**Kick-off: rail-mounted robot arm for hot coil springs**

Spring works that run their own hot-coiling lines need a six-axis robot arm on a covered floor track. It takes a hot spring on a mandrel and carries it between stations. These customers repair their own machines. We plan 200 a year, as a middle-priced product.

**Work**
- Payload 150 kg at the tool flange, ISO 9409-1-160-6-M10. Reach 2.2 m from the first axis to the wrist centre.
- Travel of at least 2.5 m at 0.5 m/s or more.
- Positions repeat within 0.5 mm at the tool flange.
- The spring has nine coils of 18 mm bar, a hot bore of 184 mm and one straight leg. It weighs 12 kg and arrives at up to 900 °C. It must still come off if it cools on the arm, and the line must know when it is too cold.
- Two shifts a day.

**Site**
- Floor strip 4.8 m by 1.5 m, cable ways included.
- The hall crane lifts 1.6 t.
- 400 V three-phase, 12 kW; air at 6 bar. The control cabinet, with drives and stop circuit, is a separate project. Its cables end on the floor beside the track.
- Scale, oil mist and radiant heat; IP54.

**Safety and repair**
- If power or air fails, the arm keeps its pose and its spring.
- After an emergency stop, an operator can free each arm joint singly.
- Any motor can be changed with the arm on its track.
- If the track or one of the three big joints overruns, only cheap parts that a fitter can replace may suffer.

**Shop**
We cut, fold, weld, turn, mill, hob, heat-treat, grind bores and paint, and buy castings, forgings, mouldings, extrusions and drive parts. Our longest mill bed takes 2.5 m. We can't grind gear teeth.

**Design reasoning**

**1. What the load asks**

I count the 150 kg on top of the mandrel tool, which with its spring comes to about 70 kg. That is the harsher reading. The worst pose is the arm stretched level. Axis 2 then holds an estimated 9.0 kNm, and the base passes about 12 kNm to the carriage.

The links are 320 mm forward to the shoulder, 975 mm for the lower arm, and 887 mm along by 200 mm up to the wrist. Reach is 320 + 975 + √(887² + 200²) = 2,204 mm.

**2. A straight track from a short mill**

The track is 4,290 mm long, but the mill takes 2.5 m. It is therefore two welded modules of 2,145 by 854 mm, joined on the middle sleeper by sixteen M10 screws and levelled with shims. The beams are S355 box, 120 x 80 x 10 mm. Flat bars on them are milled after welding, and one ridge locates both rail and rack.

Two size-35 rails stand 540 mm apart and carry four long blocks. Along a rail they stand 620 mm apart. With the arm out on a diagonal, the worst block takes about 12 / 2 x √(1/0.54² + 1/0.62²) = 15 kN from tipping plus 4 kN of weight.

I weighed a ball screw against a rack. At 0.5 m/s a 40 mm screw with 20 mm lead turns at 1,500 rpm, but at 3.4 m long it whirls near 660 rpm. A rack has no such limit. A 30 Nm motor, a 10:1 gearbox and a pinion of 36 mm pitch radius give 30 x 10 / 0.036 = 8.3 kN, rated at 7 kN. About 1.5 t at 2 m/s² needs 3 kN. Rack and pinion are bought ground, with 0.04 mm of play in the mesh.

**3. Holding the arm up**

A balancing cylinder would relieve axis 2, but it adds seals and pivots beside hot work. I use a larger motor instead. With 16 kPa at the air gap, a 115 mm rotor and a 140 mm stack, it gives 16,000 x π/2 x 0.115² x 0.14 = 47 Nm. Taken as 45 Nm through 236:1 at 85%, that is 9.0 kNm.

| Axis | Needed | Given, rated |
|---|---|---|
| 1 | no weight on a level track; about 2,300 kg·m² to swing | 3.1 kNm; the 7.8 kNm peak gives 3.4 rad/s² |
| 2 | 9.0 kNm (estimate) | 9.0 kNm |
| 3 | (150 x 1.11 + 70 x 1.53 + 125 x 0.6) x 9.81 = 3.4 kNm | 3.7 kNm |
| 4, 5 | (150 x 0.2 + 70 x 0.63) x 9.81 = 730 Nm | 750 and 870 Nm |
| 6 | depends on offset | 460 Nm, or 150 kg at 0.31 m |

Axes 1 to 4 use bought cycloidal reducers, whose own main bearings carry the links. The lower arm can then stand on one side only, with no second bearing to line up.

**4. Gears without a grinder**

Every spur pair we make runs ahead of a further reduction, which divides its errors. The axis 1 pair runs at 17 m/s. It is of tempered 42CrMo4 and hobbed last, so no quench distorts it. The slower gears are 16MnCr5, hobbed and then case-hardened. Hypoid and bevel sets are bought lapped.

Motors 5 and 6 lie in the forearm and drive two 15:1 hypoid sets. Motors on the wrist itself would add weight at the end of the reach and sit nearer the heat.

**5. Castings**

Base, frame, lower arm, arm housing, forearm, wrist fork and tilt housing are sand-cast ductile iron. At 200 a year the patterns pay, and cores form the gear rooms and cable ways. Welded boxes would need many curved plates. Aluminium has under half the stiffness and would need much larger stop bosses. The castings need draft, level pads for milling, and chills at heavy bosses.

**6. Something cheap to break**

Axes 1 to 3 end on four bonded steel pins in polyurethane sleeves. A pin bends at about 150 kN and is replaced. At each end of the track a buffer stands on a 25 mm plate, backed by two gussets and a cross beam. These are sized for 40 kN, twice the drive's peak.

**7. Keeping 900 °C on the mandrel**

The mandrel is 177.8 mm steel tube. A bore of 184 mm shrinks by about 2 mm, so the cold spring still slides off, even if the mandrel itself has grown to 180 mm at 900 °C. Between mandrel and face plate lie 10 mm mica washers, a 2 mm stainless sheet and more washers.

The clamp grips the straight leg. Its spring closes it with 1.1 kN, and air opens it. At a friction of 0.2 on both sides it holds 440 N, against a spring weight of 118 N. A pyrometer watches the first coils.

**8. Cables that move**

Floor ducts lead to an energy chain lying on its side between the beams, with a bend radius of 150 mm. Through axis 1 the cables stand free over 510 mm, so ±170° twists them 333° a metre; the cable ordered takes 360°. A retractor on the arm housing pays out the tool's hose.

Every motor has a holding brake. A board with six buttons releases the arm's brakes singly from a 24 V line that a stop leaves live.

**Making**
- Cast and milled: the seven arm castings and the carriage's side frames. The wrist covers are cast iron.
- Sawn, laser-cut and welded: track modules, milled afterwards.
- Laser-cut and folded: covers, ducts, boxes and brackets.
- Turned: pins, tubes, tool adapter and wrist shafts.
- Bought: motors, reducers, gearheads, rails, rack, bearings, seals, chain, clamp cylinder, valve and pyrometer.

**Assembly and service**
1. Join the two modules, sling the track onto its anchors and level it. Eyes on the left alone would leave the rest to slings round the beams, and slung so unevenly, 0.7 t can roll or slip. So four eyes are welded to the ends of two sleepers, two on each side, 1 m before and behind the middle joint. By estimate the centre of gravity lies within 30 mm of their middle. On the right they stay 6 mm under the pinion's guard. Two eyes at opposite corners can carry the whole track, with 3.4 kN each. Each half weighs about 3.1 kN and has its centre 0.25 m outside its eyes, so the joint bends under 3.1 x 0.25 = 0.8 kNm, or about 60 MPa in the middle sleeper. If only two opposite eyes carry, it also bears a twist of 3.4 x 0.42 = 1.4 kNm. The beams, 0.52 m apart, pass that on as 2.7 kN up and down, which brings the sleeper to nearly 80 MPa, a third of its limit. Use a four-leg sling with legs of 2 m.
2. Fit rails, rack, blocks, side frames, covers and chain, then deck and drive.
3. Build base, reducer 1 and frame on the bench and lift them on.
4. Add motor 1, reducer 2, motor 2 and the lower arm, then the elbow unit, forearm and wrist.
5. Fit boards, harness, oil and tool. Set zero with pin gauges.

The track's motor and motors 1 to 3 unscrew from outside, and motor 4 leaves through a 300 x 104 mm window. Motors 5 and 6 come out with the wrist. Prop the arm first, because each brake is in its motor.

**Check against the brief**
- Payload 150 kg: to be tested. By estimate axes 2 and 4 hold it, with almost no margin, and axis 3 with 8%. Weigh the arm's parts and redo these sums before release; an axis that falls short needs a larger drive.
- Reach: met, 2,204 mm.
- Travel and speed: met, 2,840 mm and 600 mm/s.
- Repeatability 0.5 mm: to be tested. Gearbox and wrist play add to the mesh; their sum at the flange is still to be worked out.
- Tool flange: met, six M10 on a 160 mm circle with a 100 mm pilot.
- Spring: it fits hot and comes off cold. Heat at the clamp and the cold signal are to be tested.
- Two shifts: to be tested. Gear ratings assume 6,000 hours, which is only 375 days of two eight-hour shifts. The life under the real cycle must be worked out, and the buyer asked how many years are wanted. Reducer 2 bears only 7.0 kNm at full speed, so the controller holds axis 2 to 32° a second while it carries more than that. At that speed the reducer bears 9.5 kNm.
- Floor strip: met, 4,290 by 1,344 mm.
- Crane: met by estimate. The whole machine is about 2.1 t, but the heaviest single lift, the bare track, is near 0.7 t; to be weighed.
- 400 V: met. 12 kW: to be tested. With losses it does not quite feed two of the 6 kW motors at full power, so the cabinet must limit the drives.
- Air: met. 6 bar on the 63 mm cylinder gives about 1.7 kN against the 1.1 kN spring.
- IP54, scale and oil mist: to be tested.
- Radiant heat: not shown. The mica is for 700 °C and the spring comes at up to 900 °C, so the temperatures of mica, seals, hose and valve have to be calculated first.
- Pose and spring kept without power or air: met. Brake 2 holds 60 x 236 = 14 kNm.
- Joints freed singly: met for all six brakes, but the tool also turns when axis 5 is freed, as its drive passes through that joint. A loaded joint drops when freed, so hang the arm from the crane beforehand.
- Motor changes on the track: met.
- Overrun: to be tested. The lug of axis 2 is stressed to about nine tenths of its limit when its pin bends, so the pin's temper must not run high. The shock on the reducers needs a sum of its own.
- Middle price: not costed.

Other trade-offs: hobbed flanks will be louder than ground ones, and with this tool and hose the controller stops axis 5 at ±90°, though the bare arm could turn ±130°. At 90° the hose's swivel passes 152 - 98 = 54 mm clear of the wrist's flange, but before 105° it would strike it. How the hose itself lies at 90° is to be tested.

design.py (build123d, millimetres) builds the pieces and their assembly, and ends with product, the parts list, where each made piece names the folder of its shop programs. Its other words: bodies: what moves as one, the first standing still; joins: how the copies of a body hold; joints: a tree, each at 0 in the pose drawn; couples: gears, screws, belts and cables; cables: drawn only; order: each copy with the way it comes from, and how far; show: about six seconds of the product at work; stands: false if it is held, hung or bolted down; mounted: what a wall, door or bench holds; yearly: how many are made in a year; spec: the ratings, loads, sizes and flows of such a product; drives: what moves each axis; tools: tool points with their payload; tolerances: datums, sizes and fits that matter, by piece. Part 1 of 7:

FILE: design.py
"""Six-axis robot of the 150 kg, 2.2 m class on a covered floor track, with a mandrel that carries a hot coil spring."""

import functools
import math
from bisect import bisect
from collections import namedtuple
from itertools import accumulate

from build123d import *


# ---------------------------------------------------------------- links and pose
SEAT = 420  # robot's seat above the floor
SHOULDER_X, SHOULDER_Z = 320, 680
LOWER_ARM = 975
ELBOW_RISE = 200
FOREARM = 887
FLANGE_X = 200
HOME_1 = 180  # axis 1 at zero faces across the track
POSE = dict(a1=37, a2=81, a3=-59, a4=-74, a5=-54, a6=-117)
RANGE = dict(a1=(-170, 170), a2=(-65, 140), a3=(-115, 70), a4=(-300, 300), a5=(-90, 90), a6=(-300, 300))
STROKE = 2840

# ---------------------------------------------------------------- track
TRACK_FAR, TRACK_LENGTH = 600, 4000
TRACK_MID = TRACK_FAR - TRACK_LENGTH / 2
MODULE_L = TRACK_LENGTH // 2  # two welded modules, each milled in one clamping, are bolted together on the middle sleeper
BEAM_W, BEAM_H, BEAM_WALL, BEAM_R, BEAM_X = 120, 80, 10, 15, 260
SLEEPER, SLEEPER_TOP = (830, 260, 20), 40
BEAM_TOP = SLEEPER_TOP + BEAM_H
RAIL_PAD_T, RAIL_PAD_STOCK, RAIL_PAD_X, DATUM_PAD_X = 25, 5, (240, 300), (240, 350)  # flat bars on the beams, milled after welding
RAIL_Z = BEAM_TOP + RAIL_PAD_T - RAIL_PAD_STOCK
SLEEPER_Y = (470, -450, -1450, -2450, -3270)
JOINT_Y = SLEEPER_Y[2]
JOINT_SEAT, JOINT_HOLES, JOINT_LEDGE = (90, 80), (56, 40), 110  # under each beam's end: its shim, its four M10, and the milled ledge
TIE_W, TIE_Y = 60, 250  # a flat bar ties each module's beams near the joint
FOOT_X, LEVEL_Y, PAD = 372, 58, (110, 280, 15)
ANCHOR_TOP, ANCHOR_WASHER = 68, 3  # of each foot's M20 resin anchor
EYE, EYE_Z = (60, 30, 12), 76  # lifting eyes on the sleepers' ends, low enough for the pinion guard to pass: outside, hole, thickness
RAIL_X, RAIL_W, RAIL_H, RAIL_PITCH, RAIL_HOLES = 270, 34, 29, 80, 50  # size-35 profile rail
BLOCK, BLOCK_HOLES = (100, 138, 48), (82, 62)  # long flanged size-35 block
BLOCK_TOP = RAIL_Z + BLOCK[2]
RACK_M, RACK_TEETH, RACK_W, RACK_FAR, RACK_HOLES, RACK_HOLE_PITCH = 3, 318, 29, 565, 24, 125  # straight teeth
RACK_LENGTH, RACK_PITCH_X, RACK_SCREW_X = RACK_TEETH * RACK_M * math.pi, 348, 333
DATUM_RIDGE = (RAIL_X + RAIL_W / 2, RACK_PITCH_X + RACK_M - RACK_W)  # rail and rack are pushed against its two sides
COVER_T, COVER_LENGTH, COVER_HALF, COVER_TOP, COVER_LIP, SEAM = 3, 1000, 132, 200, 28, 8
ARM_Y, ARM_T, ARM_POST, COVER_SCREW_X = (50, 850), 20, 22, 100  # cover arms, from a cover's near seam
RAIL_COVER = ((198.5, 83), (198.5, 212), (223, 236.5), (328, 236.5))
RAIL_COVER_LENGTH, RAIL_COVER_SCREW_Z = 3960, 93
END_T, BUFFER_Z, BUFFER_D, BUFFER_L, BUFFER_STUD = 25, 395, 80, 120, (12, 22)
END_HALF, GUSSET, GUSSET_X = 335, (100, 310, 20), 35  # a box beam and two gussets back each end plate, for 40 kN on the buffer
TROUGH_X, TROUGH_T, TROUGH_GAP, TROUGH_HOLE_Y, TROUGH_NOTCH = (-194, 169), 3, 4, -2080, (260, 66)
CHAIN_R, CHAIN_X, CHAIN_W, CHAIN_H, CHAIN_BEND_Y, CHAIN_FIXED_Y, CHAIN_END_Y = 150, -10, 54, 72, -170, -1900, -260
CHAIN_Z = SLEEPER_TOP + TROUGH_T
MARK, MARK_T, MARK_AT = (40, 225), 25, (170, -2090)  # calibration block: width, top
GAUGE = (8, 8)  # every reamed hole that takes a pin of the zeroing gauges: diameter, depth
DUCT_T, DUCT_FOOT_T = 2, 4
LONG_DUCT = dict(w=240, h=90, length=1620, at=(-550, -1890))
CROSS_DUCT = dict(w=270, h=60, length=510, at=(-600, -865))
FEED_DUCT = dict(w=100, h=46, length=105, at=(-375, -2260))
DUCT_FOOT_Y = (-1200, -2080)
DUCT_NOTCH, NOTCH_R, TRIM = (90, 42), 12, (1.5, 8)  # every cut edge that cables pass is trimmed: the trim's wall and grip
BOND_X, BOND_D, BOND_RISE, BOND_STUD, BOND_LUG = 184, 5, 3.5, (6, 12), (6.4, 12, 22)  # earthing of track and ducts: screw on a tie, lead, its height, clinch stud, ring terminal
BOND_LANES = (-32, -38, 26, 32, -26)  # beside the cables lie the leads of the long, cross and feed duct, and of the far and near module
JUNCTION_AT = (-700, -450)

# ---------------------------------------------------------------- carriage
DECK_PLATE, SEAT_STOCK = 50, 0.3  # ground off each face
DECK_T = DECK_PLATE - 2 * SEAT_STOCK
DECK_Z = SEAT - DECK_T
DRIVE_Y = 490
SIDE_Y, BLOCK_Y, SIDE_H = -75, 310, DECK_Z - BLOCK_TOP
CHEEK_X, FOOT_W, FOOT_IN, FOOT_GRIP, FOOT_T, FOOT_EDGE = (65, 125), 140, -52, 20, 30, 3
DECK_SLOT = (402, 250, 62)  # cable slot behind the base: y, length, width
BLADE_T, BLADE_X, BLADE_Y = 5, -184.5, (-400, -270)
HANGER_Y, HANGER_DROP, HANGER_LOOP = (-200, 165), 92, (50, 46)  # cable hangers under the deck
SHROUD_T, SHROUD_X, SHROUD_W, SHROUD_Z, SHROUD_GAP = 3, 435, 130, (112, 360), 6  # guard of the rack pinion

# ---------------------------------------------------------------- gearing
Motor = namedtuple("Motor", "side length spigot pcd screw flange shaft end key end_screw rotor stack bearing")
HEAVY = Motor(174, 265, 114.3, 200, 12, 16, 32, 60, 10, 12, 115, 140, (40, 80, 18))  # rotor and stack hold the stretched arm without a fan
LARGE = Motor(150, 260, 130, 165, 10, 16, 32, 60, 10, 12, 93, 140, (35, 72, 17))
MEDIUM = Motor(90, 210, 80, 100, 6, 10, 19, 40, 6, 6, 50, 95, (22, 44, 12))
SMALL = Motor(80, 200, 70, 90, 5, 10, 14, 22, 5, 5, 44, 90, (17, 35, 10))
SPIGOT_H, SHOULDER_H = 3, 5  # on every motor
RESOLVER_CAP = (96, 4)  # on the end of the big motors
MOTOR_SEAT, MOTOR_WALL, MOTOR_FACE, HEAVY_FACE = 8, 26, 214, 240  # a motor's seat, the wall that carries it, and the faces round motors 3 and 2


def spaced(count, first=0):
    return [first + 360 * k / count for k in range(count)]


def grouped(*offsets):
    """Angles of screws that stand in the three posts of a reducer's carrier."""
    return [post + a for post in spaced(3) for a in offsets]


Reducer = namedtuple("Reducer", "d pilot carrier back flange front case_pcd case_angles case_screw out_pcd out_angles out_screw sun tube race")
REDUCER_1 = Reducer(440, 380, 335, 45, 25, 70, 412, spaced(16, 11.25), 12, 296, grouped(-24, -12, 0, 12, 24), 12, 120, 80, 18)
REDUCER_2 = Reducer(395, 335, 295, 55, 30, 105, 365, spaced(20, 9), 12, 248, grouped(-24, -8, 8, 24), 16, 56, 0, 24)
REDUCER_3 = Reducer(295, 245, 215, 48, 22, 78, 270, spaced(16, 11.25), 12, 176, grouped(-21, 0, 21), 16, 56, 0, 20)
REDUCER_4 = Reducer(250, 200, 170, 30, 20, 55, 228, [48 + 24 * k for k in range(12)], 10, 116, grouped(-22, 0, 22), 12, 80, 48, 12)
RATIO = dict(track=10, a1=81, a2=236, a3=210, a4=59, a5=10, a6=5, hypoid=15)  # of the bought reducers, gearheads and hypoid sets
PILOT_L = 12  # machined length of a reducer's or gearbox's pilot bore
PILOT_H = 5  # recess that takes a carrier
CLOCK_PIN, CLOCK_HOLE = (10, 24), 10.5  # one dowel lets each link onto its carrier one way only; the pilot centres it, and the screws carry the torque
SPOT = {12: 20, 16: 28}  # spot faces under the reducers' screws
SPOT_DEPTH, LEAD_IN = 2, 1
BACKLASH = 0.05
Gear = namedtuple("Gear", "m z width backlash", defaults=[BACKLASH])
RACK_PINION, RACK_PINION_HUB = Gear(3, 24, 30, 0.007), (58, 45)  # ground, like its rack: 0.04 of play along the track
PINION_1, WHEEL_1 = Gear(2.5, 44, 32), Gear(2.5, 96, 28)
PINION_4, WHEEL_4 = Gear(2, 21, 20), Gear(2, 54, 18)
PINION_W, WHEEL_W = Gear(1.5, 27, 18), Gear(1.5, 48, 16)
BEVEL_PINION, BEVEL_GEAR, BEVEL_BACKLASH = Gear(6, 16, 26), Gear(6, 20, 26), 0.06
SPLINE = Gear(1, 43, 31)  # involute spline of the track gearbox, the turning disc and the bevel pinion
GEARHEAD = (18, 28, 19, 51)  # of each wrist motor: flange, nose, shaft, and the shaft's end
Keyed = namedtuple("Keyed", "gear bore key length hub")
PINION_1_BODY = Keyed(PINION_1, LARGE.shaft, LARGE.key, 57, 56)
PINION_4_BODY = Keyed(PINION_4, MEDIUM.shaft, MEDIUM.key, 37, 32)
WHEEL_1_L, WHEEL_4_L, GEAR_RIM, TUBE_GAP = 43, 25, 6, 1.5
GEARBOX_H, GEARBOX_NOSE, GEARBOX_PILOT = 110, 228, 100
DRIVE_X = RACK_PITCH_X + RACK_PINION.m * RACK_PINION.z / 2


def centres(a, b):
    return a.m * (a.z + b.z) / 2


# ---------------------------------------------------------------- castings
STOCK, RIDGE, DRAFT, LEAST_DRAFT = 4, 5.5, 1.5, 1.2
FIXTURE_D = 9  # holes by which a casting is screwed to the machine's table
BASE_FOOT_R, BASE_FOOT_T, DRUM_R, DRUM_TOP, WELL_R, BASE_DECK = 355, 30, 320, 380, 230, 320
SCALLOPS, SCALLOP_AT, SCALLOP_R = (52, 128, 232, 308), 372, 92
BASE_BOLT, BASE_DOWEL, BASE_WASHER, BASE_WEB = (322, 36), 330, 4, 30
PLUG_X, PLUG_Z, PLUG_PAD, PLUG_PAD_W = (27, -27, 81, -81), 210, 332, 230  # power for axes 1 and 2, power for axes 3 to 6, signal, process
DRAIN_Z, DRAIN_PORT_Z = 130, 282  # axis 1 is drained at the plug pad, from the bottom of its reducer
FOOT_LUG, FOOT_LUG_ANGLE = (70, 60, 85), 256
STOP_R, STOP_D, STOP_H, STOP_LUG = 297, 56, 40, 34
STOP_PIN, STOP_HEAD, STOP_SOCKET = 32, (44, 5), 45  # a pin takes a crash by bending, and is then replaced
STOP_BOSS_R, ELBOW_LUG = 46, (72, 60, 204)  # what holds a pin or meets it outlasts it: the base's boss; the housing's lugs, wide, deep and long
PAN_Z, PAN_R, PAN_BOSS_R, MOTOR_1_Z, MOTOR_1_ANGLE, GEAR_ROOM_R, GEAR_ROOM_FLOOR, GEAR_ROOM_TOP = BASE_DECK + REDUCER_1.front, 235, 182, 490, 194, 127, 430, 463
BARREL_R, FACE_2, MOTOR_2_Y, LIP_Y, LIP_TILT, RECESS_R = 235, -55, 30, 140, 17, 165
STOP_2_R, LUG_2_ANGLE, STOP_2_GAP, STOP_2_Y = 258, -50, 12.5, -50
LUG_2_RIB = ((20, STOP_2_R), (24, 243), (68, 200))  # half widths and radii of the rib under the stop lug of axis 2, which flares into the hub
DOME_AT, DOME_R = (345, 4, 910), 64
HUB_2_R, HUB_3_R, SKIRT_Y, SKIRT_R, ARM_PARTING = 222, 150, -65, 204, -270
OUT_2, COVER_2_Y, OPENING_2, HUB_WALL = FACE_2 - REDUCER_2.front, -335, 286, 31
FACE_3, MOTOR_3_Y, ELBOW_R = -150, 110, 162
HUB_GRIP = HUB_WALL - SPOT_DEPTH
OUT_3, COVER_3_Y, OPENING_3 = FACE_3 - REDUCER_3.front, -358, 212
STOP_3_R, STOP_3_GAP, STOP_3_Y, STOP_3_FACE = 196, 15.5, -220, 24
BEAM_ROWS = ((0, -185, 185, -322, -138, 3.5), (200, -168, 168, -334, -142, 3.5), (450, -132, 136, -345, -180, 3.5), (740, -112, 116, -350, -226, 3.5), (LOWER_ARM, -122, 122, -346, -234, 3.5))
HOUSING_ROWS = ((-200, 95, 320, -128, 100, 3), (-60, 62, 330, -138, 112, 3), (90, 52, 334, -138, 124, 3), (190, 61, 339, -139, 139, 2.2), (231, 62, 338, -138, 138, 2))
NOSE_X, GEAR_CASE_D, GEAR_CASE_L, GEAR_CASE_WALL = 225, 270, 85, 18
FACE_4 = NOSE_X + GEAR_CASE_L
SERVICE_Y, SERVICE_AT, SERVICE_PAD, SERVICE_WINDOW = 142, (35, ELBOW_RISE), (340, 144), (300, 104)  # motor 4 comes out here
TRAY_POSTS, POST_Z, SPACER = ((-60, 170), (-45, 45)), 338, (20, 10)
ROOT_X, COLLAR_R, ROOT_T = FACE_4 + REDUCER_4.front - FOREARM, 122, 20  # from here on, x counts from the wrist centre
WRIST_X, PLATE_T, WRIST_FLANGE, WRIST_FLANGE_T = -240, 12, (268, 196, 54), 14
HATCH_Y, HATCH_X, HATCH_PAD, HATCH_WINDOW, HATCH_WALL, HATCH_FLAT = -114, -470, (96, 84), (60, 60), 19, 156  # one over the plug of each wrist motor
SEAM_X, SEAM_RIB = -340, (6, 2)  # ridge round the forearm: width, height
LONG_RIB, LONG_RIB_X = (14, 1.5), (-400, -285)  # four ridges along the forearm: width, height; from, to
BARREL_RIB = (16, 7, 110)  # rib from the front stop's boss across the shoulder barrel: radii, length
CHEEK_R, CHEEK_Y, SLOT_Y, BRIDGE_X = 128, 110, 35.5, -103
NECK, BULGE = (268, 132, 48), (39, 87)  # the neck swells over each pinion: inner side, top

# ---------------------------------------------------------------- wrist
TILT_BEARING, DISC_FRONT, DISC_REAR, BEVEL_BEARING, PINION_BEARING = (180, 225, 22), (50, 72, 15), (40, 62, 15), (50, 72, 34), (30, 62, 21.25)
PINION_CONE, PINION_CUP = 20, 17  # widths B and C of the 32206 B
BAND_R, BAND_Y = 100, 45
SHIM, SHIM_STOCK = 1, 2  # a shim's nominal gap, and its thickness as bought; it is peeled at assembly to set preload and mesh
SEAL_Y, SEAL_W = 38, 6
HUB_END = BAND_Y + TILT_BEARING[2]
COVER_END = HUB_END + SHIM
RING_R, RING_FACE, RING_WEB, RING_BACK, RING_BORE, RING_PCD, RING_HUB_R = (76, 104), 102.3, 117, 127, 90, 115, 68
HYPOID_Y, HYPOID_Z, HYPOID_R, HYPOID_TIP = 86, 40, 16, -65  # 3 and 45 teeth; the offset is a fifth of the ring's diameter
HOLDER_D, HOLDER_X, HOLDER_BACK, HOLDER_FLANGE, HOLDER_SQUARE = 72, (-170, -134), -193, (78, 12), 62
WHEEL_W_X, WHEEL_W_BORE, WHEEL_NUT = -217, 25, (25, 38, 7)  # KM5
CHAMBER_GAP, OIL_WAY = 3, (12, -25, 80)  # round a wrist wheel; the drilled way from its chamber to the ring gear: diameter, height, distance from the middle
MOTOR_W_Y = HYPOID_Y - math.sqrt(centres(PINION_W, WHEEL_W) ** 2 - HYPOID_Z**2)
CARRIER_D, CARRIER_Y, CARRIER_PCD, BEVEL_Y = 166, 55, 146, 68
FRONT_X, REAR_X, BEVEL_X = 64, -65, -18  # shoulders of the disc's two bearings and of its gear
DISC_NUT, NUT_ROOM = (40, 58, 9), 70  # KM8, and the bore that lets its socket in
COVER_R, COVER_PCD, COVER_CROWN, COVER_PLUG_R = 128, 243, 150, 74
DISC_D, DISC_PCD, DISC_PILOT, DISC_NECK = 200, 160, 100, 55  # ISO 9409-1-160-6-M10

# ---------------------------------------------------------------- boxes, dress pack and tool
BOX, BOX_AT, BOX_T = (170, 200, 90), (-145, 40), 2
MEASURING_BOARD, BRAKE_BOARD, BOARD_T, BOARD_R, BOARD_HOLE, STANDOFF = (130, 70), (150, 70), 1.6, 3, 3.2, 8
MEASURING_PLUGS, BRAKE_PLUGS, BATTERY_PLUG = ((-48, 20), (28, 24)), ((-16, -22), (20, -16)), (-25, 28)  # supply first
BUTTON_PITCH, BUTTON_Y = 20, 22
SPLITTER, BATTERY, EAR, EAR_T, LUG_T = (100, 60, 30), (56, 44, 18), 12, 4, 2
SOCKET, SOCKET_Z, SPLITTER_PLUG = (32, 37, 30, 18), 42, 26  # bulkhead socket: thread, plug, its height, length inside
HARNESS_ARM, HARNESS_X, CLAMP_Y, CABLE_CLAMP = (-50, -400, 60, 10), 15, (-220, -380), (56, 26, 36)  # from, to, width, thickness
WAIST_T, WAIST_PLATE, WAIST_POST, WAIST_CLAMP = 6, (230, 186, 244), (100, 200), (49, 230)  # clamps in the base: their plate's width and edges, its posts, their places
TWIST_Z, TWIST_TOP = 200, 710  # the cables hang free from those clamps, and upright between these heights, up to the clamps of the harness post
LID_FOAM, MEMBRANE = (6, 10), (126, 20, 0.3, 4)  # the lid squeezes its foam to 4
HOOD = ((405, -90), (405, 205), (-75, 205), (-175, 120), (-175, -45), (-70, -90))
HOOD_T, HOOD_TOP, HOOD_DEPTH, TRAY_T = 2, 418, 88, 3
TRAY_Z = POST_Z + SPACER[1]
HOSE_D, HOSE_Y, HOSE_Z = 38, -56, 387
TRUMPET, TRUMPET_FOOT = (3, 60, 45), (32, 44)  # the hose runs out through a bell mouth: its wall, radius and angle of flare; its foot
STORE_R, STORE_X, STORE_END = 114, -25, 310  # the hose is stored in a loop round the retractor's saddle, which pays out 0.6 m
MANIFOLD_Y, MANIFOLD_Z, FEED_Z = 15, 375, 360
HOOK, HOOK_W, HOOK_T, HOOK_ANGLE = ((240, 146), (418, 146), (463, 279), (580, 279), (580, 222)), 55, 6, 16  # along axis 4, and out from it
LOOP_D, LOOP_AT = (42, 28), ((-62, 42), (-66, -30))
GUARD_T = 2
INLET_AT, BRACKET_POST, BRACKET_T, BRACKET_FITTING = (160, 190), 60, 6, (368, 185)
BRACKET_Y = 2 - GEAR_CASE_D / 2 - BRACKET_POST
ADAPTER_L, ADAPTER_FLANGE, ADAPTER_D, ADAPTER_BORE, ADAPTER_PCD = 165, 20, 138, 80, 114
FACE_PLATE, FACE_PILOT, MANDREL_FLANGE, MANDREL_PCD = (340, 20), 90, (260, 15), 226
SHIELD_T, MICA_T, MICA_D = 2, 10, {6: 16, 8: 20, 10: 30}  # a heat barrier is a stainless sheet between mica washers, whose diameter goes by the screw
BARRIER_T = SHIELD_T + 2 * MICA_T
MANDREL_D, MANDREL_WALL, MANDREL_L, END_RING = 177.8, 8, 733, (120, 20, 150)
PLATE_Z = ADAPTER_L + FACE_PLATE[1]
FACE_Z = PLATE_Z + BARRIER_T
WIRE, COILS, COIL_PITCH, COIL_START, LEG_BEND = 18, 9, 39, 595, 70
LEG_R = (MANDREL_D + WIRE) / 2 + 0.1
COIL_BORE = 184  # hot; the coils lie on the mandrel on the side of the leg, and keep 3 of play when cold
COIL_R, LEG_HOLE_D = (COIL_BORE + WIRE) / 2, 24
PYROMETER_LEAN = 6  # it looks at the first coils
CLAMP, CLAMP_R, JAW_D, JAW_L, JAW_STROKE = (60, 80, 80), 76, 24, 18, 10
JAW_WAIST, JAW_SLEEVE = 6, (10.2, 20, 20)  # the rod pushes the jaw through a mica sleeve, and only draws it back by its thin stem
CLAMP_TOP = ADAPTER_L - MICA_T
CYLINDER = (77, 90, 60, 63)  # side, length, screw square, bore: a spring closes it, air opens it

# ---------------------------------------------------------------- standard parts and holes
PITCH = {3: 0.5, 4: 0.7, 5: 0.8, 6: 1, 8: 1.25, 10: 1.5, 12: 1.75, 14: 1.5, 16: 2, 20: 2.5, 24: 3, 32: 1.5}
TAP_DRILL = {3: 2.5, 4: 3.3, 5: 4.2, 6: 5, 8: 6.8, 10: 8.5, 12: 10.2, 14: 12.5, 16: 14, 20: 17.5, 24: 21, 32: 30.5}
CLEARANCE = {3: 3.4, 4: 4.5, 5: 5.5, 6: 6.6, 8: 9, 10: 11, 12: 13.5, 16: 17.5, 20: 22, 24: 26}
COUNTERBORE = {5: 10, 6: 11, 8: 15, 10: 18, 12: 20, 16: 26, 24: 48}
CAP_HEAD = {4: (7, 3), 5: (8.5, 4), 6: (10, 5), 8: (13, 6), 10: (16, 8), 12: (18, 10), 16: (24, 14)}  # ISO 4762: head, key
BUTTON_HEAD = {3: (5.6, 2.4, 2), 4: (7.6, 2.2, 2.5), 5: (9.5, 2.75, 3), 6: (10.5, 3.3, 4)}
NUT = {6: (10, 5.2), 20: (30, 18), 24: (36, 21.5)}  # ISO 4032: across flats, height
CLINCH = {4: (5.4, 7.9, 2), 6: (8.7, 11, 4)}  # hole, body, height
KEY = {5: (5, 2.3), 6: (6, 2.8), 8: (7, 3.3), 10: (8, 3.3)}  # DIN 6885 by width: height, depth in the hub
GLAND = (36, 29, 8, 21)  # M32: across flats, height, thread, bore
PLUG_WAY, SPLIT_FLANGE, SPLIT_PITCH = 40, (66, 48, 6), 54  # holes that a cable's plugs pass, and the flange of the split fittings that close them
PLAY, WIDE_PLAY = 0.04, 0.2  # off a spigot's diameter; the wide one from 100 across, between made pieces
TIGHT, SHAFT_TIGHT = 0.03, 0.02  # interference of a bearing's seat, and of a ground shaft in a small bearing
EASE = 0.15  # on pilots over 100 that are milled or turned; those that centre a motor on a reducer's planets are ground H7
SLIP = 0.03  # on a dowel's hole in the piece that comes off
SLIP_DOWEL = 8 + SLIP
CORD, GROOVE = 2.5, (3.3, 1.9)  # every O-ring, drawn free, and its groove: 24% squeeze, 78% fill
WASHER_10 = (10.5, 20, 2)  # ISO 7089
GASKET_T, GASKET_GAP = 2, 1.6  # flat gaskets as cut and as squeezed
OIL_PLUG, HUB_PLUG = (14, 10), (32, 12)  # DIN 906 M14x1.5, and M32x1.5

HERE = Location()
TO_X, FROM_X, TO_Y, FROM_Y, DOWN = Rot(0, 90, 0), Rot(0, -90, 0), Rot(-90, 0, 0), Rot(90, 0, 0), Rot(180, 0, 0)
ABOVE = (Align.CENTER, Align.CENTER, Align.MIN)
CUT = Mode.SUBTRACT
Bore = namedtuple("Bore", "place d depth kind tap tap_depth")
hole_table = []  # the holes of the piece that was built last, for its drilling jig


def ring(place, pcd, angles):
    return [place * Pos(pcd / 2 * math.cos(math.radians(a)), pcd / 2 * math.sin(math.radians(a))) for a in angles]


def grid(place, xs, ys):
    return [place * Pos(x, y) for x in xs for y in ys]


def both(size):
    return (-size / 2, size / 2)


def sunk(places, depth):
    return [p * Pos(0, 0, -depth) for p in places]


def within(frame, places):
    return [frame * p for p in places]


def outline(points):
    """A sketch through (x, y) points; a third number rounds that corner."""
    with BuildSketch() as sketch:
        Polygon(*[p[:2] for p in points], align=None)
        for x, y, radius in (p for p in points if len(p) == 3):
            fillet(sketch.vertices().sort_by_distance((x, y, 0))[0], radius)
    return sketch.sketch


def pad(w, h, r=0):
    with BuildSketch() as sketch:
        RectangleRounded(w, h, r) if r else Rectangle(w, h)
    return sketch.sketch


def spin(profile, place=HERE, mode=Mode.ADD):
    """Revolves an (r, z) profile about the z axis of place."""
    revolve(place * Plane.XZ.location * outline(profile), Axis(place), mode=mode)


def prism(sketch, z0, z1, place=HERE, mode=Mode.ADD, taper=0):
    """Extrudes a sketch from z0 to z1 of place, narrowing toward z1."""
    face = sketch.face() if sketch.face().normal_at().Z * (z1 - z0) > 0 else -sketch.face()
    extrude(place * Pos(0, 0, z0) * face, abs(z1 - z0), taper=taper, mode=mode)


def drafted(sketch, low, high, place=HERE, taper=DRAFT):
    """A body that draws both ways from the parting at z = 0 of place."""
    prism(sketch, 0, low, place, taper=taper)
    prism(sketch, 0, high, place, taper=taper)


def drafted_pad(w, h, r):
    """A rounded rectangle whose long sides draw both ways from a parting at x = 0."""
    edge = h / 2 - w / 2 * math.tan(math.radians(LEAST_DRAFT))
    return outline([(0, -h / 2), (w / 2, -edge, r), (w / 2, edge, r), (0, h / 2), (-w / 2, edge, r), (-w / 2, -edge, r)])


def drafted_end(place, size):
    """Cuts back what stands over z = 0 of place to a ridge that draws both ways along y."""
    for turn in (TO_Y, FROM_Y):
        prism(pad(size, 30), 0, size / 2, place * Pos(0, 0, 15) * turn, CUT, taper=-LEAST_DRAFT)


def disc(d, z0, z1, place=HERE, mode=Mode.ADD):
    with Locations(*sunk(place if isinstance(place, list) else [place], -min(z0, z1))):
        Cylinder(d / 2, abs(z1 - z0), align=ABOVE, mode=mode)


def block(xs, ys, zs, place=HERE, mode=Mode.ADD):
    with Locations(*(p * Pos(min(xs), min(ys), min(zs)) for p in (place if isinstance(place, list) else [place]))):
        Box(*(abs(b - a) for a, b in (xs, ys, zs)), align=(Align.MIN,) * 3, mode=mode)


def drill(places, d, depth, kind="through", tap=0, tap_depth=0):
    """Holes down -z of each place. kind: through, blind (to the drill's point), flat or reamed."""
    point = 0.3 * d if kind in ("blind", "reamed") else 0
    thread = [(d / 2, -tap_depth), (tap / 2, -tap_depth), (tap / 2, 0)] if 0 < tap_depth < depth else []
    radius = tap / 2 if tap_depth == depth else d / 2
    with BuildPart() as cutter:
        spin([(0, 0), (0, -depth), (radius, point - depth), *(thread or [(radius, 0)])])
    with Locations(*places):
        add(cutter.part, mode=CUT)
    hole_table.extend(Bore(p, d, depth, kind, tap, tap_depth) for p in places)


def tapped(places, size, depth, through=False, pitches=3):
    """Threads, drawn at their major diameter; blind ones are drilled so many pitches deeper."""
    run_out = 0 if through else pitches * PITCH[size] + 0.3 * TAP_DRILL[size]
    drill(places, TAP_DRILL[size], depth + run_out, "through" if through else "blind", size, depth)


def cleared(places, size, depth, counterbore=0):
    """Clearance holes under screw heads that bear at places."""
    if counterbore:
        spot_faced(places, COUNTERBORE[size], counterbore)
    drill(places, CLEARANCE[size], depth)


def spot_faced(places, d, above):
    drill(sunk(places, -above), d, above, "flat")


def keyway(bore, width, z0, z1, place=HERE):
    block((0, bore / 2 + KEY[width][1]), both(width), (z0, z1), place, CUT)


def lead_in(d, place=HERE):
    """Chamfers the mouth of a bore that runs down from z = 0 of place."""
    spin([(d / 2 - 0.5, 0), (d / 2 - 0.5, -LEAD_IN - 0.5), (d / 2 + LEAD_IN, 0)], place, CUT)


def seated(screws, size, depth):
    """Clearance holes for screws whose heads lie on a cored wall, with spot faces."""
    spot_faced(screws, SPOT[size], SPOT_DEPTH + 0.5)
    cleared(screws, size, depth)


def gauged(*places):
    drill(list(places), GAUGE[0], GAUGE[1] + 0.3 * GAUGE[0] + 1, "reamed")


def o_ring_groove(bore, place=HERE):
    """In the face z = 0 of place, which looks along +z."""
    spin([(bore / 2, 0), (bore / 2, -GROOVE[1]), (bore / 2 + GROOVE[0], -GROOVE[1]), (bore / 2 + GROOVE[0], 0)], place, CUT)


def involute_teeth(gear):
    """The outline of a hobbed 20 degree gear, with a tooth on +x."""
    pitch, angle = gear.m * gear.z / 2, math.radians(20)
    base, tip, root = pitch * math.cos(angle), pitch + gear.m, pitch - 1.25 * gear.m

    def flank(r, side, turn):
        rolled = math.acos(min(base / r, 1))
        half = (math.pi / 2 - gear.backlash) / gear.z + math.tan(angle) - angle - math.tan(rolled) + rolled
        return Vector(r, 0).rotate(Axis.Z, turn + side * math.degrees(half))

    foot = max(base, root)
    radii = [foot + (tip - foot) * f for f in (0, 0.15, 0.5, 1)]
    with BuildLine() as tooth:
        for side in (-1, 1):
            Spline(*(flank(r, side, 0) for r in radii))
            if foot > root:
                Line(flank(root, side, 0), flank(foot, side, 0))
        ThreePointArc(flank(tip, -1, 0), flank(tip, 0, 0), flank(tip, 1, 0))
        ThreePointArc(flank(root, 1, 0), flank(root, 0, 180 / gear.z), flank(root, -1, 360 / gear.z))
    return Face(Wire([edge.rotate(Axis.Z, turn) for turn in spaced(gear.z) for edge in tooth.edges()]))


def spline_bore():
    """The corners of the broached hole that takes SPLINE, with a gap on +x."""
    pitch = SPLINE.m * SPLINE.z / 2
    flank = [(pitch + h * SPLINE.m, w * SPLINE.m) for h, w in ((-0.9, 1.01), (0, 0.785), (1.1, 0.35))]
    return [tuple(Vector(r, 0).rotate(Axis.Z, turn + side * math.degrees(w / r)))[:2] for turn in spaced(SPLINE.z) for side in (-1, 1) for r, w in flank[::-side]]


def strip(points, t, radius):
    """The section of a bent strip about its centre line."""
    with BuildSketch() as sketch:
        with BuildLine():
            FilletPolyline(*points, radius=radius + t / 2)
        trace(line_width=t)
    return sketch.sketch


def wall_frame(a, b):
    """Origin at a, x outward from a tray's side a-b, y up, z back along the side."""
    along = (Vector(b) - Vector(a)).normalized()
    return Plane(a, x_dir=along.cross(Vector(0, 0, 1)), z_dir=-along).location


def tray(corners, t, heights, place=HERE):
    """A sheet with its underside on z = 0 and a wall on each side that has a height; corners are its outside, anticlockwise."""
    points, walls, count = [], [], len(corners)
    for k, height in enumerate(heights):
        before, a, b, after = (Vector(corners[(k + i) % count]) for i in (-1, 0, 1, 2))
        along, frame = (b - a).normalized(), wall_frame(a, b)
        start = (2 * t * math.tan(math.radians((a - before).get_angle(along) / 2)) + t / 2) * bool(heights[k - 1])
        end = (2 * t * math.tan(math.radians((after - b).get_angle(along) / 2)) + t / 2) * bool(heights[(k + 1) % count])
        if height:
            points += [(frame * Pos(-2 * t, 0, -s)).position for s in (start, (b - a).length - end)]
            walls.append((frame, height, start, (b - a).length - end))
    prism(outline([(p.X, p.Y) for p in points]), 0, t, place)
    for frame, height, start, end in walls:
        prism(strip([(-3 * t, t / 2), (-t / 2, t / 2), (-t / 2, height)], t, t), -start, -end, place * frame)


# ---------------------------------------------------------------- lofted bodies
def section(x, y0, y1, z0, z1, n, mid, slope, side):
    """The outline across X at x: y0 to y1 wide at height mid, z0 to z1 high. n: 2 an ellipse, 3 full, 6 nearly square; (above, below) if they differ. Both halves lean in from mid by slope, the draft."""
    y, half, edges = (y0 + y1) / 2, (y1 - y0) / 2, []
    for high, power in zip((z1 - mid, z0 - mid), n if isinstance(n, tuple) else (n, n)):
        if abs(high) < 1e-6:
            edges.append(Edge.make_line((x, y1, mid), (x, y0, mid)))
            continue
        lean = min(slope * abs(high), 0.6 * half)
        turns = [k * math.pi / 400 for k in range(401)]
        rise = [abs(math.sin(t)) ** (2 / power) if 0 < k < 400 else 0 for k, t in enumerate(turns)]
        fine = [Vector(x, y + (half - lean * r) * math.copysign(abs(math.cos(t)) ** (2 / power), math.cos(t)), mid + high * r) for t, r in zip(turns, rise)]
        run = [0, *accumulate((b - a).length for a, b in zip(fine, fine[1:]))]
        spots = [(bisect(run, s := run[-1] * k / 12) - 1, s) for k in range(1, 12)]
        points = [fine[0], *(fine[i] + (fine[i + 1] - fine[i]) * ((s - run[i]) / (run[i + 1] - run[i])) for i, s in spots), fine[-1]]
        ways = [Vector(0, -lean, way * high).normalized() * (run[-1] / 12) for way in (1, -1)]
        edges.append(Edge.make_spline(points, ways, parameters=list(range(13)), scale=False))
    return Wire([edges[side < 0], Edge.make_line((x, y0, mid), (x, y1, mid))] if side else edges)


def rounded(s, depth, how):
    """Rows that close the end s over depth: a "dome", a barrel about "y" or "z" (which narrows at its tip, for draft), or "flat" with an edge of that radius."""
    x, y0, y1, z0, z1, n, mid = s
    y, out = (y0 + y1) / 2, []
    for f in (0.12, 0.2, 0.3, 0.4, 0.5, 0.6, 0.7, 0.8, 0.87, 0.93, 0.97, 0.99, 1):
        fy, fz = {"dome": (f, f), "y": (1, f), "z": (f, 1 - (1 - f) ** 4 * 1.3), "flat": (1, 1)}[how]
        edge = abs(depth) * (1 - f) * (how == "flat")
        out.append((x + depth * (1 - math.sqrt(1 - f * f)), y + (y0 - y) * fy + edge, y + (y1 - y) * fy - edge, mid + (z0 - mid) * fz + edge, mid + (z1 - mid) * fz - edge, n, mid))
    return out


def even(rows):
    """Rows at even steps, on curves that pass through the given ones and never overshoot them: a loft through uneven sections bulges."""
    flat = [(*r[:5], *(r[5] if isinstance(r[5], tuple) else (r[5], r[5])), r[6]) for r in rows]
    steps = [math.hypot(b[0] - a[0], max(abs(v - u) for u, v in zip(a[1:5], b[1:5]))) for a, b in zip(flat, flat[1:])]
    rates = [[(v - u) / h for u, v in zip(a, b)] for a, b, h in zip(flat, flat[1:], steps)]
    slopes = [rates[0], *([2 * p * q / (p + q) if p * q > 0 else 0 for p, q in zip(a, b)] for a, b in zip(rates, rates[1:])), rates[-1]]
    out, count = [], min(max(round(sum(steps) / 15), 20), 40)
    for i in range(count):
        s, k = i * sum(steps) / (count - 1), 0
        while k < len(steps) - 1 and s > steps[k]:
            s, k = s - steps[k], k + 1
        t, h = s / steps[k], steps[k]
        r = [(1 + 2 * t) * (1 - t) ** 2 * a + t * (1 - t) ** 2 * h * p + t * t * (3 - 2 * t) * b + t * t * (t - 1) * h * q for a, b, p, q in zip(flat[k], flat[k + 1], slopes[k], slopes[k + 1])]
        out.append((*r[:5], (r[5], r[6]), r[7]))
    return out


def laid(rows, wall, start, end, past):
    rows = [(*r[:5], r[5] if len(r) > 5 else 2.5, r[6] if len(r) > 6 else (r[3] + r[4]) / 2) for r in rows]
    if wall:
        slope = lambda k, i: (rows[min(k + 1, len(rows) - 1)][i] - rows[max(k - 1, 0)][i]) / (rows[min(k + 1, len(rows) - 1)][0] - rows[max(k - 1, 0)][0])
        rows = [(r[0], *(r[i] + wall * math.hypot(1, slope(k, i)) * (1 if i % 2 else -1) for i in range(1, 5)), *r[5:]) for k, r in enumerate(rows)]
    for way, how in ((1, start), (-1, end)):
        first, rest = (rows[0], rows[1:]) if way > 0 else (rows[-1], rows[-2::-1])
        first = (first[0] + way * (wall if how else -past * bool(wall)), *first[1:])
        rows = ((rounded(first, way * max(how[0] - wall, 1), how[1]) if how else [first]) + rest)[::way]
    return even(rows)


def body(rows, wall=0.0, start=None, end=None, side=0, past=1.0, draft=1.5, at=Plane.XY):
    """A smooth solid along X through rows (x, y0, y1, z0, z1, n, mid); n and mid may be left off; mid = z0 (a flat bottom) is for solid bodies with square or dome ends only.
    start, end: (depth, "dome", "y", "z" or "flat") closes that end inside the first or last x, round or with an edge radius, and the next row lies further in than depth; None cuts it square and leaves it open.
    With wall: the room inside, which runs past an open end. side: 1 or -1 gives only what lies above or below mid; a room then reaches 1 past it, so that a half shell is the one less the other. at: where X, Y and Z lie."""
    rows = [(*r[:6], r[6] - side * bool(wall)) for r in laid(rows, wall, start, end, past)]
    near = [(rows[max(k - 1, 0)], rows[min(k + 1, len(rows) - 1)]) for k in range(len(rows))]
    steep = [min(math.hypot(1, max(abs(b[1] - a[1]), abs(b[2] - a[2])) / (b[0] - a[0])), 4) for a, b in near]
    return Solid.make_loft([at * section(*r, math.tan(math.radians(draft)) * s, side) for r, s in zip(rows, steep)])


# ---------------------------------------------------------------- where things sit, each in its link's frame
# A screw's place is the middle of the face that its head bears on; its shank points down -z.
RAIL_SCREWS = grid(HERE, [0], [RAIL_PITCH * (k - (RAIL_HOLES - 1) / 2) for k in range(RAIL_HOLES)])
RACK_SCREWS = grid(Pos(RACK_SCREW_X - RACK_PITCH_X, 0, RACK_W - 9), [0], [-RACK_HOLE_PITCH * (k + 0.5) for k in range(RACK_HOLES)])
RACK_AT = Pos(RACK_PITCH_X, RACK_FAR, RAIL_Z)
SIDES = [HERE, Rot(0, 0, 180)]
BEAM_AT = [Pos(0, TRACK_MID, 0) * side for side in SIDES]
MODULE_AT = [[Pos(0, y) * at for y in both(MODULE_L)[::-1]] for at in BEAM_AT]
JOINT_AT = grid(Pos(0, TRACK_MID, SLEEPER_TOP), both(2 * BEAM_X), both(JOINT_SEAT[1]))
JOINT_SCREWS = grid(Pos(0, 0, -SLEEPER[2]) * DOWN, *map(both, JOINT_HOLES))
TIES_AT = grid(Pos(0, TRACK_MID, SLEEPER_TOP), [0], (TIE_Y, -TIE_Y))
TIE_BOND = Pos(BOND_X, 0)
# A notch's frame lies on its sheet's face, at the middle of its mouth, with y into the sheet.
TROUGH_NOTCH_AT = Pos(TROUGH_X[1], TROUGH_HOLE_Y, CHAIN_Z) * Rot(0, 0, 90)
DUCT_NOTCHES = [[Rot(0, 0, 90 * side) * Pos(side * y, -size["w"] / 2) * FROM_Y for side, y in places] for size, places in (
    (LONG_DUCT, [(1, FEED_DUCT["at"][1] - LONG_DUCT["at"][1])]), (CROSS_DUCT, [(1, CROSS_DUCT["at"][0] - JUNCTION_AT[0]), (-1, CROSS_DUCT["at"][0] - LONG_DUCT["at"][0])]), (FEED_DUCT, []))]
DUCTS_AT = [Pos(*LONG_DUCT["at"]), Pos(*CROSS_DUCT["at"]) * Rot(0, 0, 90), Pos(*FEED_DUCT["at"]) * Rot(0, 0, 90)]
DUCT_TRIMS = [at * p for at, notches in zip(DUCTS_AT, DUCT_NOTCHES) for p in notches]
# Earth points, bare of paint, with x toward the lead: under the roof of each duct, and on each module's tie
BONDS = [Pos(LONG_DUCT["at"][0] + BOND_LANES[0], DUCT_FOOT_Y[0] - 100, LONG_DUCT["h"] - DUCT_T) * Rot(0, 0, 90) * DOWN,
         Pos(JUNCTION_AT[0] + BOND_LANES[1], CROSS_DUCT["at"][1], CROSS_DUCT["h"] - DUCT_T) * Rot(0, 0, 90) * DOWN,
         Pos(FEED_DUCT["at"][0] + 35, FEED_DUCT["at"][1] + BOND_LANES[2], FEED_DUCT["h"] - DUCT_T) * Rot(0, 0, 180) * DOWN,
         *(at * TIE_BOND * Rot(0, 0, turn) for at, turn in zip(TIES_AT, (90, -90)))]
EYES_AT = [Pos(0, TRACK_MID + y, EYE_Z) * side * Pos(-SLEEPER[0] / 2, 0) * FROM_X for y in both(MODULE_L)[::-1] for side in SIDES]  # two on each module
BEAM_SCREWS = [Pos(RAIL_COVER[0][0] - COVER_T / 2, MODULE_L / 4 * (k - 1.5), RAIL_COVER_SCREW_Z) * FROM_X for k in range(4)]
RAIL_COVER_SCREWS = [Pos(0, y) * p for y in both(MODULE_L) for p in BEAM_SCREWS]
COVER_AT = [Pos(0, TRACK_FAR - COVER_LENGTH * (k + 1), COVER_TOP) for k in range(TRACK_LENGTH // COVER_LENGTH)]
COVER_SCREWS = grid(HERE, both(2 * COVER_SCREW_X), ARM_Y)
TRACK_GAUGE = Pos(MARK_AT[0], -395, SEAT)  # a pin through the deck finds the calibration block
FOOT_AT = grid(HERE, both(2 * FOOT_X), SLEEPER_Y)
CHAIN_SCREWS = grid(Pos(CHAIN_X + CHAIN_R, CHAIN_FIXED_Y - 20, CHAIN_Z + 4), both(30), [0])
SIDE_AT = [Pos(0, SIDE_Y, BLOCK_TOP) * side * Pos(RAIL_X, 0) for side in SIDES]
BLOCK_AT = grid(HERE, [0], both(2 * BLOCK_Y))
BLOCK_SCREWS = grid(HERE, both(BLOCK_HOLES[0]), both(BLOCK_HOLES[1]))
DECK_SCREWS = grid(Pos(sum(CHEEK_X) / 2, 0, SIDE_H + DECK_T - 18), [0], [80 * k for k in range(-2, 3)])
DECK_DOWELS = grid(Pos(sum(CHEEK_X) / 2, 0, SIDE_H), [0], both(240))  # reamed once the deck is pushed to the right mesh of pinion and rack
BLADE_SCREWS = grid(Pos(BLADE_X + 45, sum(BLADE_Y) / 2, DECK_Z - BLADE_T) * DOWN, [0], both(80))
LINK_SCREWS = [Pos(BLADE_X - BLADE_T / 2, BLADE_Y[1] - y, CHAIN_Z + CHAIN_H - 9) * FROM_X for y in (12, 30)]
HANGERS_AT = [Pos(CHAIN_X - CHAIN_R, y, DECK_Z) * DOWN for y in HANGER_Y]
DRIVE_AT = Pos(DRIVE_X, DRIVE_Y, SEAT) * DOWN
TRACK_MOTOR_AT = DRIVE_AT * Pos(0, 0, -GEARBOX_H)
GEARBOX_SCREWS = ring(Pos(0, 0, -15) * DOWN, 172, spaced(4))
LUBRICATOR_AT = Pos(215, 410, SEAT)
SHROUD_SCREWS = grid(Pos(SHROUD_X + 23, DRIVE_Y, DECK_Z - SHROUD_T) * DOWN, [0], both(60))
NOZZLE_AT = Pos(DRIVE_X, DRIVE_Y - SHROUD_W / 2, RAIL_Z + RACK_W / 2) * FROM_Y

BASE_BOLTS = [Rot(0, 0, a) * Pos(BASE_BOLT[0], y, BASE_FOOT_T) for a in SCALLOPS for y in both(2 * BASE_BOLT[1])]

BASE_DOWELS = ring(HERE, 2 * BASE_DOWEL, SCALLOPS[::2])
*PLUG_AT, DRAIN_AT = [Pos(x, PLUG_PAD, -STOCK) * Rot(DRAFT, 0, 0) * Pos(0, 0, z + STOCK) * TO_Y * Rot(0, 0, 90) for x, z in (*((x, PLUG_Z) for x in PLUG_X), (0, DRAIN_Z))]
DRAIN_PORT = Pos(0, (REDUCER_1.pilot - PLAY) / 2, DRAIN_PORT_Z - BASE_DECK) * TO_Y  # on the reducer's case
STOP_1_AT = Pos(STOP_R, 0, DRUM_TOP)
REDUCER_1_AT = Pos(0, 0, BASE_DECK)
CARRIER_1_AT = REDUCER_1_AT * Rot(0, 0, MOTOR_1_ANGLE - 180)
CASE_1_SCREWS = ring(REDUCER_1_AT * Pos(0, 0, SPOT_DEPTH - BASE_WEB) * DOWN, REDUCER_1.case_pcd, REDUCER_1.case_angles)
BASE_FIXTURE = ring(REDUCER_1_AT * Pos(0, 0, -BASE_WEB) * DOWN, REDUCER_1.case_pcd, spaced(8, 22.5))
WAIST_POSTS = grid(REDUCER_1_AT * Pos(0, WAIST_POST[1], SPOT_DEPTH - BASE_WEB) * DOWN, both(2 * WAIST_POST[0]), [0])
WAIST_PLATE_Z = BASE_DECK + SPOT_DEPTH - BASE_WEB - BRACKET_POST - WAIST_T
WAIST_CLAMPS = [Pos(0, WAIST_CLAMP[1], WAIST_PLATE_Z) * side * Pos(-WAIST_CLAMP[0], 0) * DOWN for side in SIDES]  # with the process line, with the signal cable
MOTOR_1_AT = ring(Pos(0, 0, MOTOR_1_Z), 2 * centres(PINION_1, WHEEL_1), [MOTOR_1_ANGLE])[0] * DOWN
SHELF = ((-280, 48), 340)  # milled level for motor 1, the board box and the cable tube
SLEEVE_1_TOP = PAN_Z + 25
SHOULDER = Pos(SHOULDER_X, 0, SHOULDER_Z)
REDUCER_2_AT, MOTOR_2_AT = Pos(0, FACE_2, 0) * FROM_Y, Pos(0, MOTOR_2_Y, 0) * FROM_Y * Rot(0, 0, 180)
STOP_2_AT = [SHOULDER * Rot(0, end + LUG_2_ANGLE + way * STOP_2_GAP, 0) * Pos(0, STOP_2_Y, STOP_2_R) * FROM_Y for end, way in zip(RANGE["a2"], (-1, 1))]
OIL_1_LEVEL = SLEEVE_1_TOP + WHEEL_1_L - WHEEL_1.width / 2  # half way up the teeth of the spur pair
OIL_1_AT = [Pos(-55, -105, MOTOR_1_Z), Pos(-265, 0, OIL_1_LEVEL + TAP_DRILL[OIL_PLUG[0]] / 2) * FROM_X]  # fill and level; each other gear room has fill and drain
OIL_2_AT = ring(SHOULDER * Pos(0, MOTOR_2_Y + STOCK, 0) * TO_Y, 270, (0, 90, 270))
PAN_FIXTURE = ring(Pos(0, 0, 440), 430, (75, 110, 250, 290))
BOX_FRAME = Pos(*BOX_AT, MOTOR_1_Z + BOX[1] / 2) * TO_Y * Rot(0, 0, 180)  # z out through the lid, y up, x to the rear
BOX_FOOT_SCREWS = [Pos(x, BOX_T - BOX[1] / 2, z) * TO_Y for x in both(110) for z in (25, 68)]
LID_SCREWS = [Pos(side * (BOX[0] / 2 + BOX_T), y, BOX[2] - 16) * Rot(0, side * 90, 0) for side in (-1, 1) for y in both(130)]
MEASURING_AT, BRAKE_AT = Pos(0, -31, BOX_T + STANDOFF), Pos(0, -45, BOX[2] - STANDOFF - BOARD_T)
BRAKE_BUTTONS = grid(HERE, [BUTTON_PITCH * (k - 2.5) for k in range(6)], [BUTTON_Y])
BATTERY_AT = Pos(0, 40, BOX_T)
SPLITTER_SCREWS, BATTERY_SCREWS = (grid(HERE, both(size[0] + 2 * EAR), [0]) for size in (SPLITTER, BATTERY))
BOX_EARS = within(BATTERY_AT, BATTERY_SCREWS)
BOX_EARTH = Pos(68, 40, BOX_T)
# signal, power for axes 3 to 6, power for axes 1 and 2, motor 1; motor 2, arm trunk
BOX_SOCKETS = [Pos(x, BOX[1] / 2, SOCKET_Z) * TO_Y for x in (-60, -20, 20, 60)] + [Pos(-BOX[0] / 2, y, SOCKET_Z) * FROM_X for y in (56, 16)]
HARNESS_SCREWS = grid(Pos(HARNESS_X, 0, MOTOR_1_Z + HARNESS_ARM[3]), [0], (-70, -120))
TWIST_CLAMPS = [Pos(0, y, TWIST_TOP + CABLE_CLAMP[1] / 2) * TO_Y * side for y, side in zip((-CABLE_CLAMP[2], 0), SIDES[::-1])]  # stacked, in the same order
CABLE_CLAMPS = grid(Pos(HARNESS_X, 0, MOTOR_1_Z + HARNESS_ARM[3]), [0], CLAMP_Y)
# Each axis is at zero when a two-pin gauge enters a hole in both of its links; axis 6 has the turning disc's dowel hole.
GAUGE_1 = [Pos(0, -DRUM_R, 335) * FROM_Y, Pos(0, PAN_R, 410) * TO_Y]
GAUGE_2 = [Rot(0, LUG_2_ANGLE, 0) * Pos(0, y, r) for y, r in ((-36, BARREL_R), (-100, STOP_2_R + 22))]
GAUGE_3 = [Pos(-r, y, 0) * FROM_X for y, r in ((-244, HUB_3_R), (-138, ELBOW_R - 7.5))]
GAUGE_4 = [Pos(0, -GEAR_CASE_D / 2, 70) * FROM_Y, Pos(ROOT_X + 8, 0, -COLLAR_R) * DOWN]
GAUGE_5 = [Pos(0, 56, CHEEK_R), Pos(0, -BAND_R, 0) * FROM_Y]

ELBOW = Pos(0, 0, LOWER_ARM)
CARRIER_2_AT, CARRIER_3_AT = REDUCER_2_AT * Rot(0, 0, 90), ELBOW * Pos(0, FACE_3, 0) * FROM_Y * Rot(0, 0, 90)
ON_GASKET = Pos(0, 0, GASKET_GAP)
COVER_2_SEAT, COVER_3_SEAT = Pos(0, COVER_2_Y, 0) * FROM_Y, ELBOW * Pos(0, COVER_3_Y, 0) * FROM_Y
COVER_2_AT, COVER_3_AT = COVER_2_SEAT * ON_GASKET, COVER_3_SEAT * ON_GASKET
HUB_COVER_T, HUB_COVER_RIM = 4, 38
SHOULDER_GLANDS = grid(HERE, [0], both(64))
SPLIT_SCREWS = grid(Pos(0, 0, SPLIT_FLANGE[2]), both(SPLIT_PITCH), [0])
HUB_PLUG_AT = Rot(0, -70, 0) * Pos(0, ARM_PARTING, HUB_2_R - 1)  # closes a lifting thread
STOP_3_AT = ELBOW * Pos(0, STOP_3_Y, -STOP_3_R) * TO_Y
ARM_FIXTURE = [p for at in (CARRIER_2_AT * Pos(0, 0, REDUCER_2.front), CARRIER_3_AT * Pos(0, 0, REDUCER_3.front)) for p in ring(at * Pos(0, 0, HUB_WALL), 90, spaced(4))]
REDUCER_3_AT, MOTOR_3_AT = Pos(0, FACE_3, 0) * FROM_Y, Pos(0, MOTOR_3_Y, 0) * FROM_Y * Rot(0, 0, 180)
LUG_3_AT = [Rot(0, 180 - end - way * STOP_3_GAP, 0) * Pos(way * (STOP_3_FACE - ELBOW_LUG[0] / 2), 0, STOP_3_R - 6) * FROM_Y for end, way in zip(RANGE["a3"], (-1, 1))]
OIL_3_AT = [Rot(0, angle, 0) * Pos(0, FACE_3 + 28, ELBOW_R - 7) for angle in (180, 247.5)]
OIL_4_AT = [Rot(0, 0, angle) * Pos(GEAR_CASE_D / 2, 0, 36) * TO_X for angle in (36, 276)]  # on the gear case
HOOK_FRAME = Rot(0, 0, HOOK_ANGLE)
HOOK_POSTS = [HOOK_FRAME * Pos(GEAR_CASE_D / 2 - 2, 0, z) * TO_X for z in (30, 68)]  # on the gear case
AXIS_4 = Pos(0, 0, ELBOW_RISE) * TO_X * Rot(0, 0, 90)  # z along the forearm, x toward motor 4
GEAR_CASE_AT, REDUCER_4_AT = AXIS_4 * Pos(0, 0, NOSE_X), AXIS_4 * Pos(0, 0, FACE_4)
MOTOR_4_AT = Pos(centres(PINION_4, WHEEL_4), 0)  # on the gear case
GEAR_CASE_DOWELS = ring(HERE, 240, (-35, 35))
SLEEVE_4_END = -REDUCER_4.back - 8
BRACKET_POSTS = [Pos(2 - GEAR_CASE_D / 2, 0, z) * FROM_X for z in (22, 64)]  # on the gear case
SERVICE_FRAME = Pos(SERVICE_AT[0], SERVICE_Y, SERVICE_AT[1]) * TO_Y
SERVICE_COVER_AT = SERVICE_FRAME * ON_GASKET
SERVICE_SCREWS = grid(HERE, both(SERVICE_PAD[0] - 22) + both(106), both(SERVICE_PAD[1] - 22))
POST_AT = grid(Pos(0, 0, POST_Z), *TRAY_POSTS)
INLET_FRAME = Pos(INLET_AT[0], -126, INLET_AT[1]) * FROM_Y * Rot(0, 0, 90)
BRACKET_END = Pos(BRACKET_FITTING[0], BRACKET_Y - BRACKET_T, BRACKET_FITTING[1]) * FROM_Y
SPLITTER_X = -45
SPLITTER_AT = Pos(SPLITTER_X - SERVICE_AT[0], 0) * DOWN  # on the service cover, through which the socket of motor 3 stands
SERVICE_SOCKET, SERVICE_EARTH = SPLITTER_AT * DOWN * Pos(0, 0, HUB_COVER_T), SPLITTER_AT * Pos(80, 22)
SPLITTER_PLUGS = (((30, 13), 32), ((0, 0), 20), ((-35, -2), 17), ((-35, -20), 17))  # arm trunk, motors 4, 5 and 6: place, diameter
MOTOR_2_CABLE = SHOULDER * Pos(-BARREL_R - 20, BOX_AT[1] + SOCKET_Z, -34) * FROM_X
GUARD_SCREWS = [Pos(0, side * LARGE.side / 2, z) * Rot(-side * 90, 0, 0) for side in (-1, 1) for z in (-45, -105)]  # on a large motor
HOOD_SCREWS = [Pos(x, y, TRAY_Z + 28) * turn for x in (-20, 350) for y, turn in ((HOOD[0][1], FROM_Y), (HOOD[1][1], TO_Y))]
RETRACTOR_SCREWS = grid(Pos(0, 100, TRAY_Z + TRAY_T + 6), (20, 260), [0])
TRUMPET_AT = Pos(HOOD[0][0] + 3, HOSE_Y, HOSE_Z) * TO_X
TRUMPET_SEAT = Pos(HOOD[0][0] - 10 - TRUMPET_FOOT[0] / 2, HOSE_Y, TRAY_Z + TRAY_T)
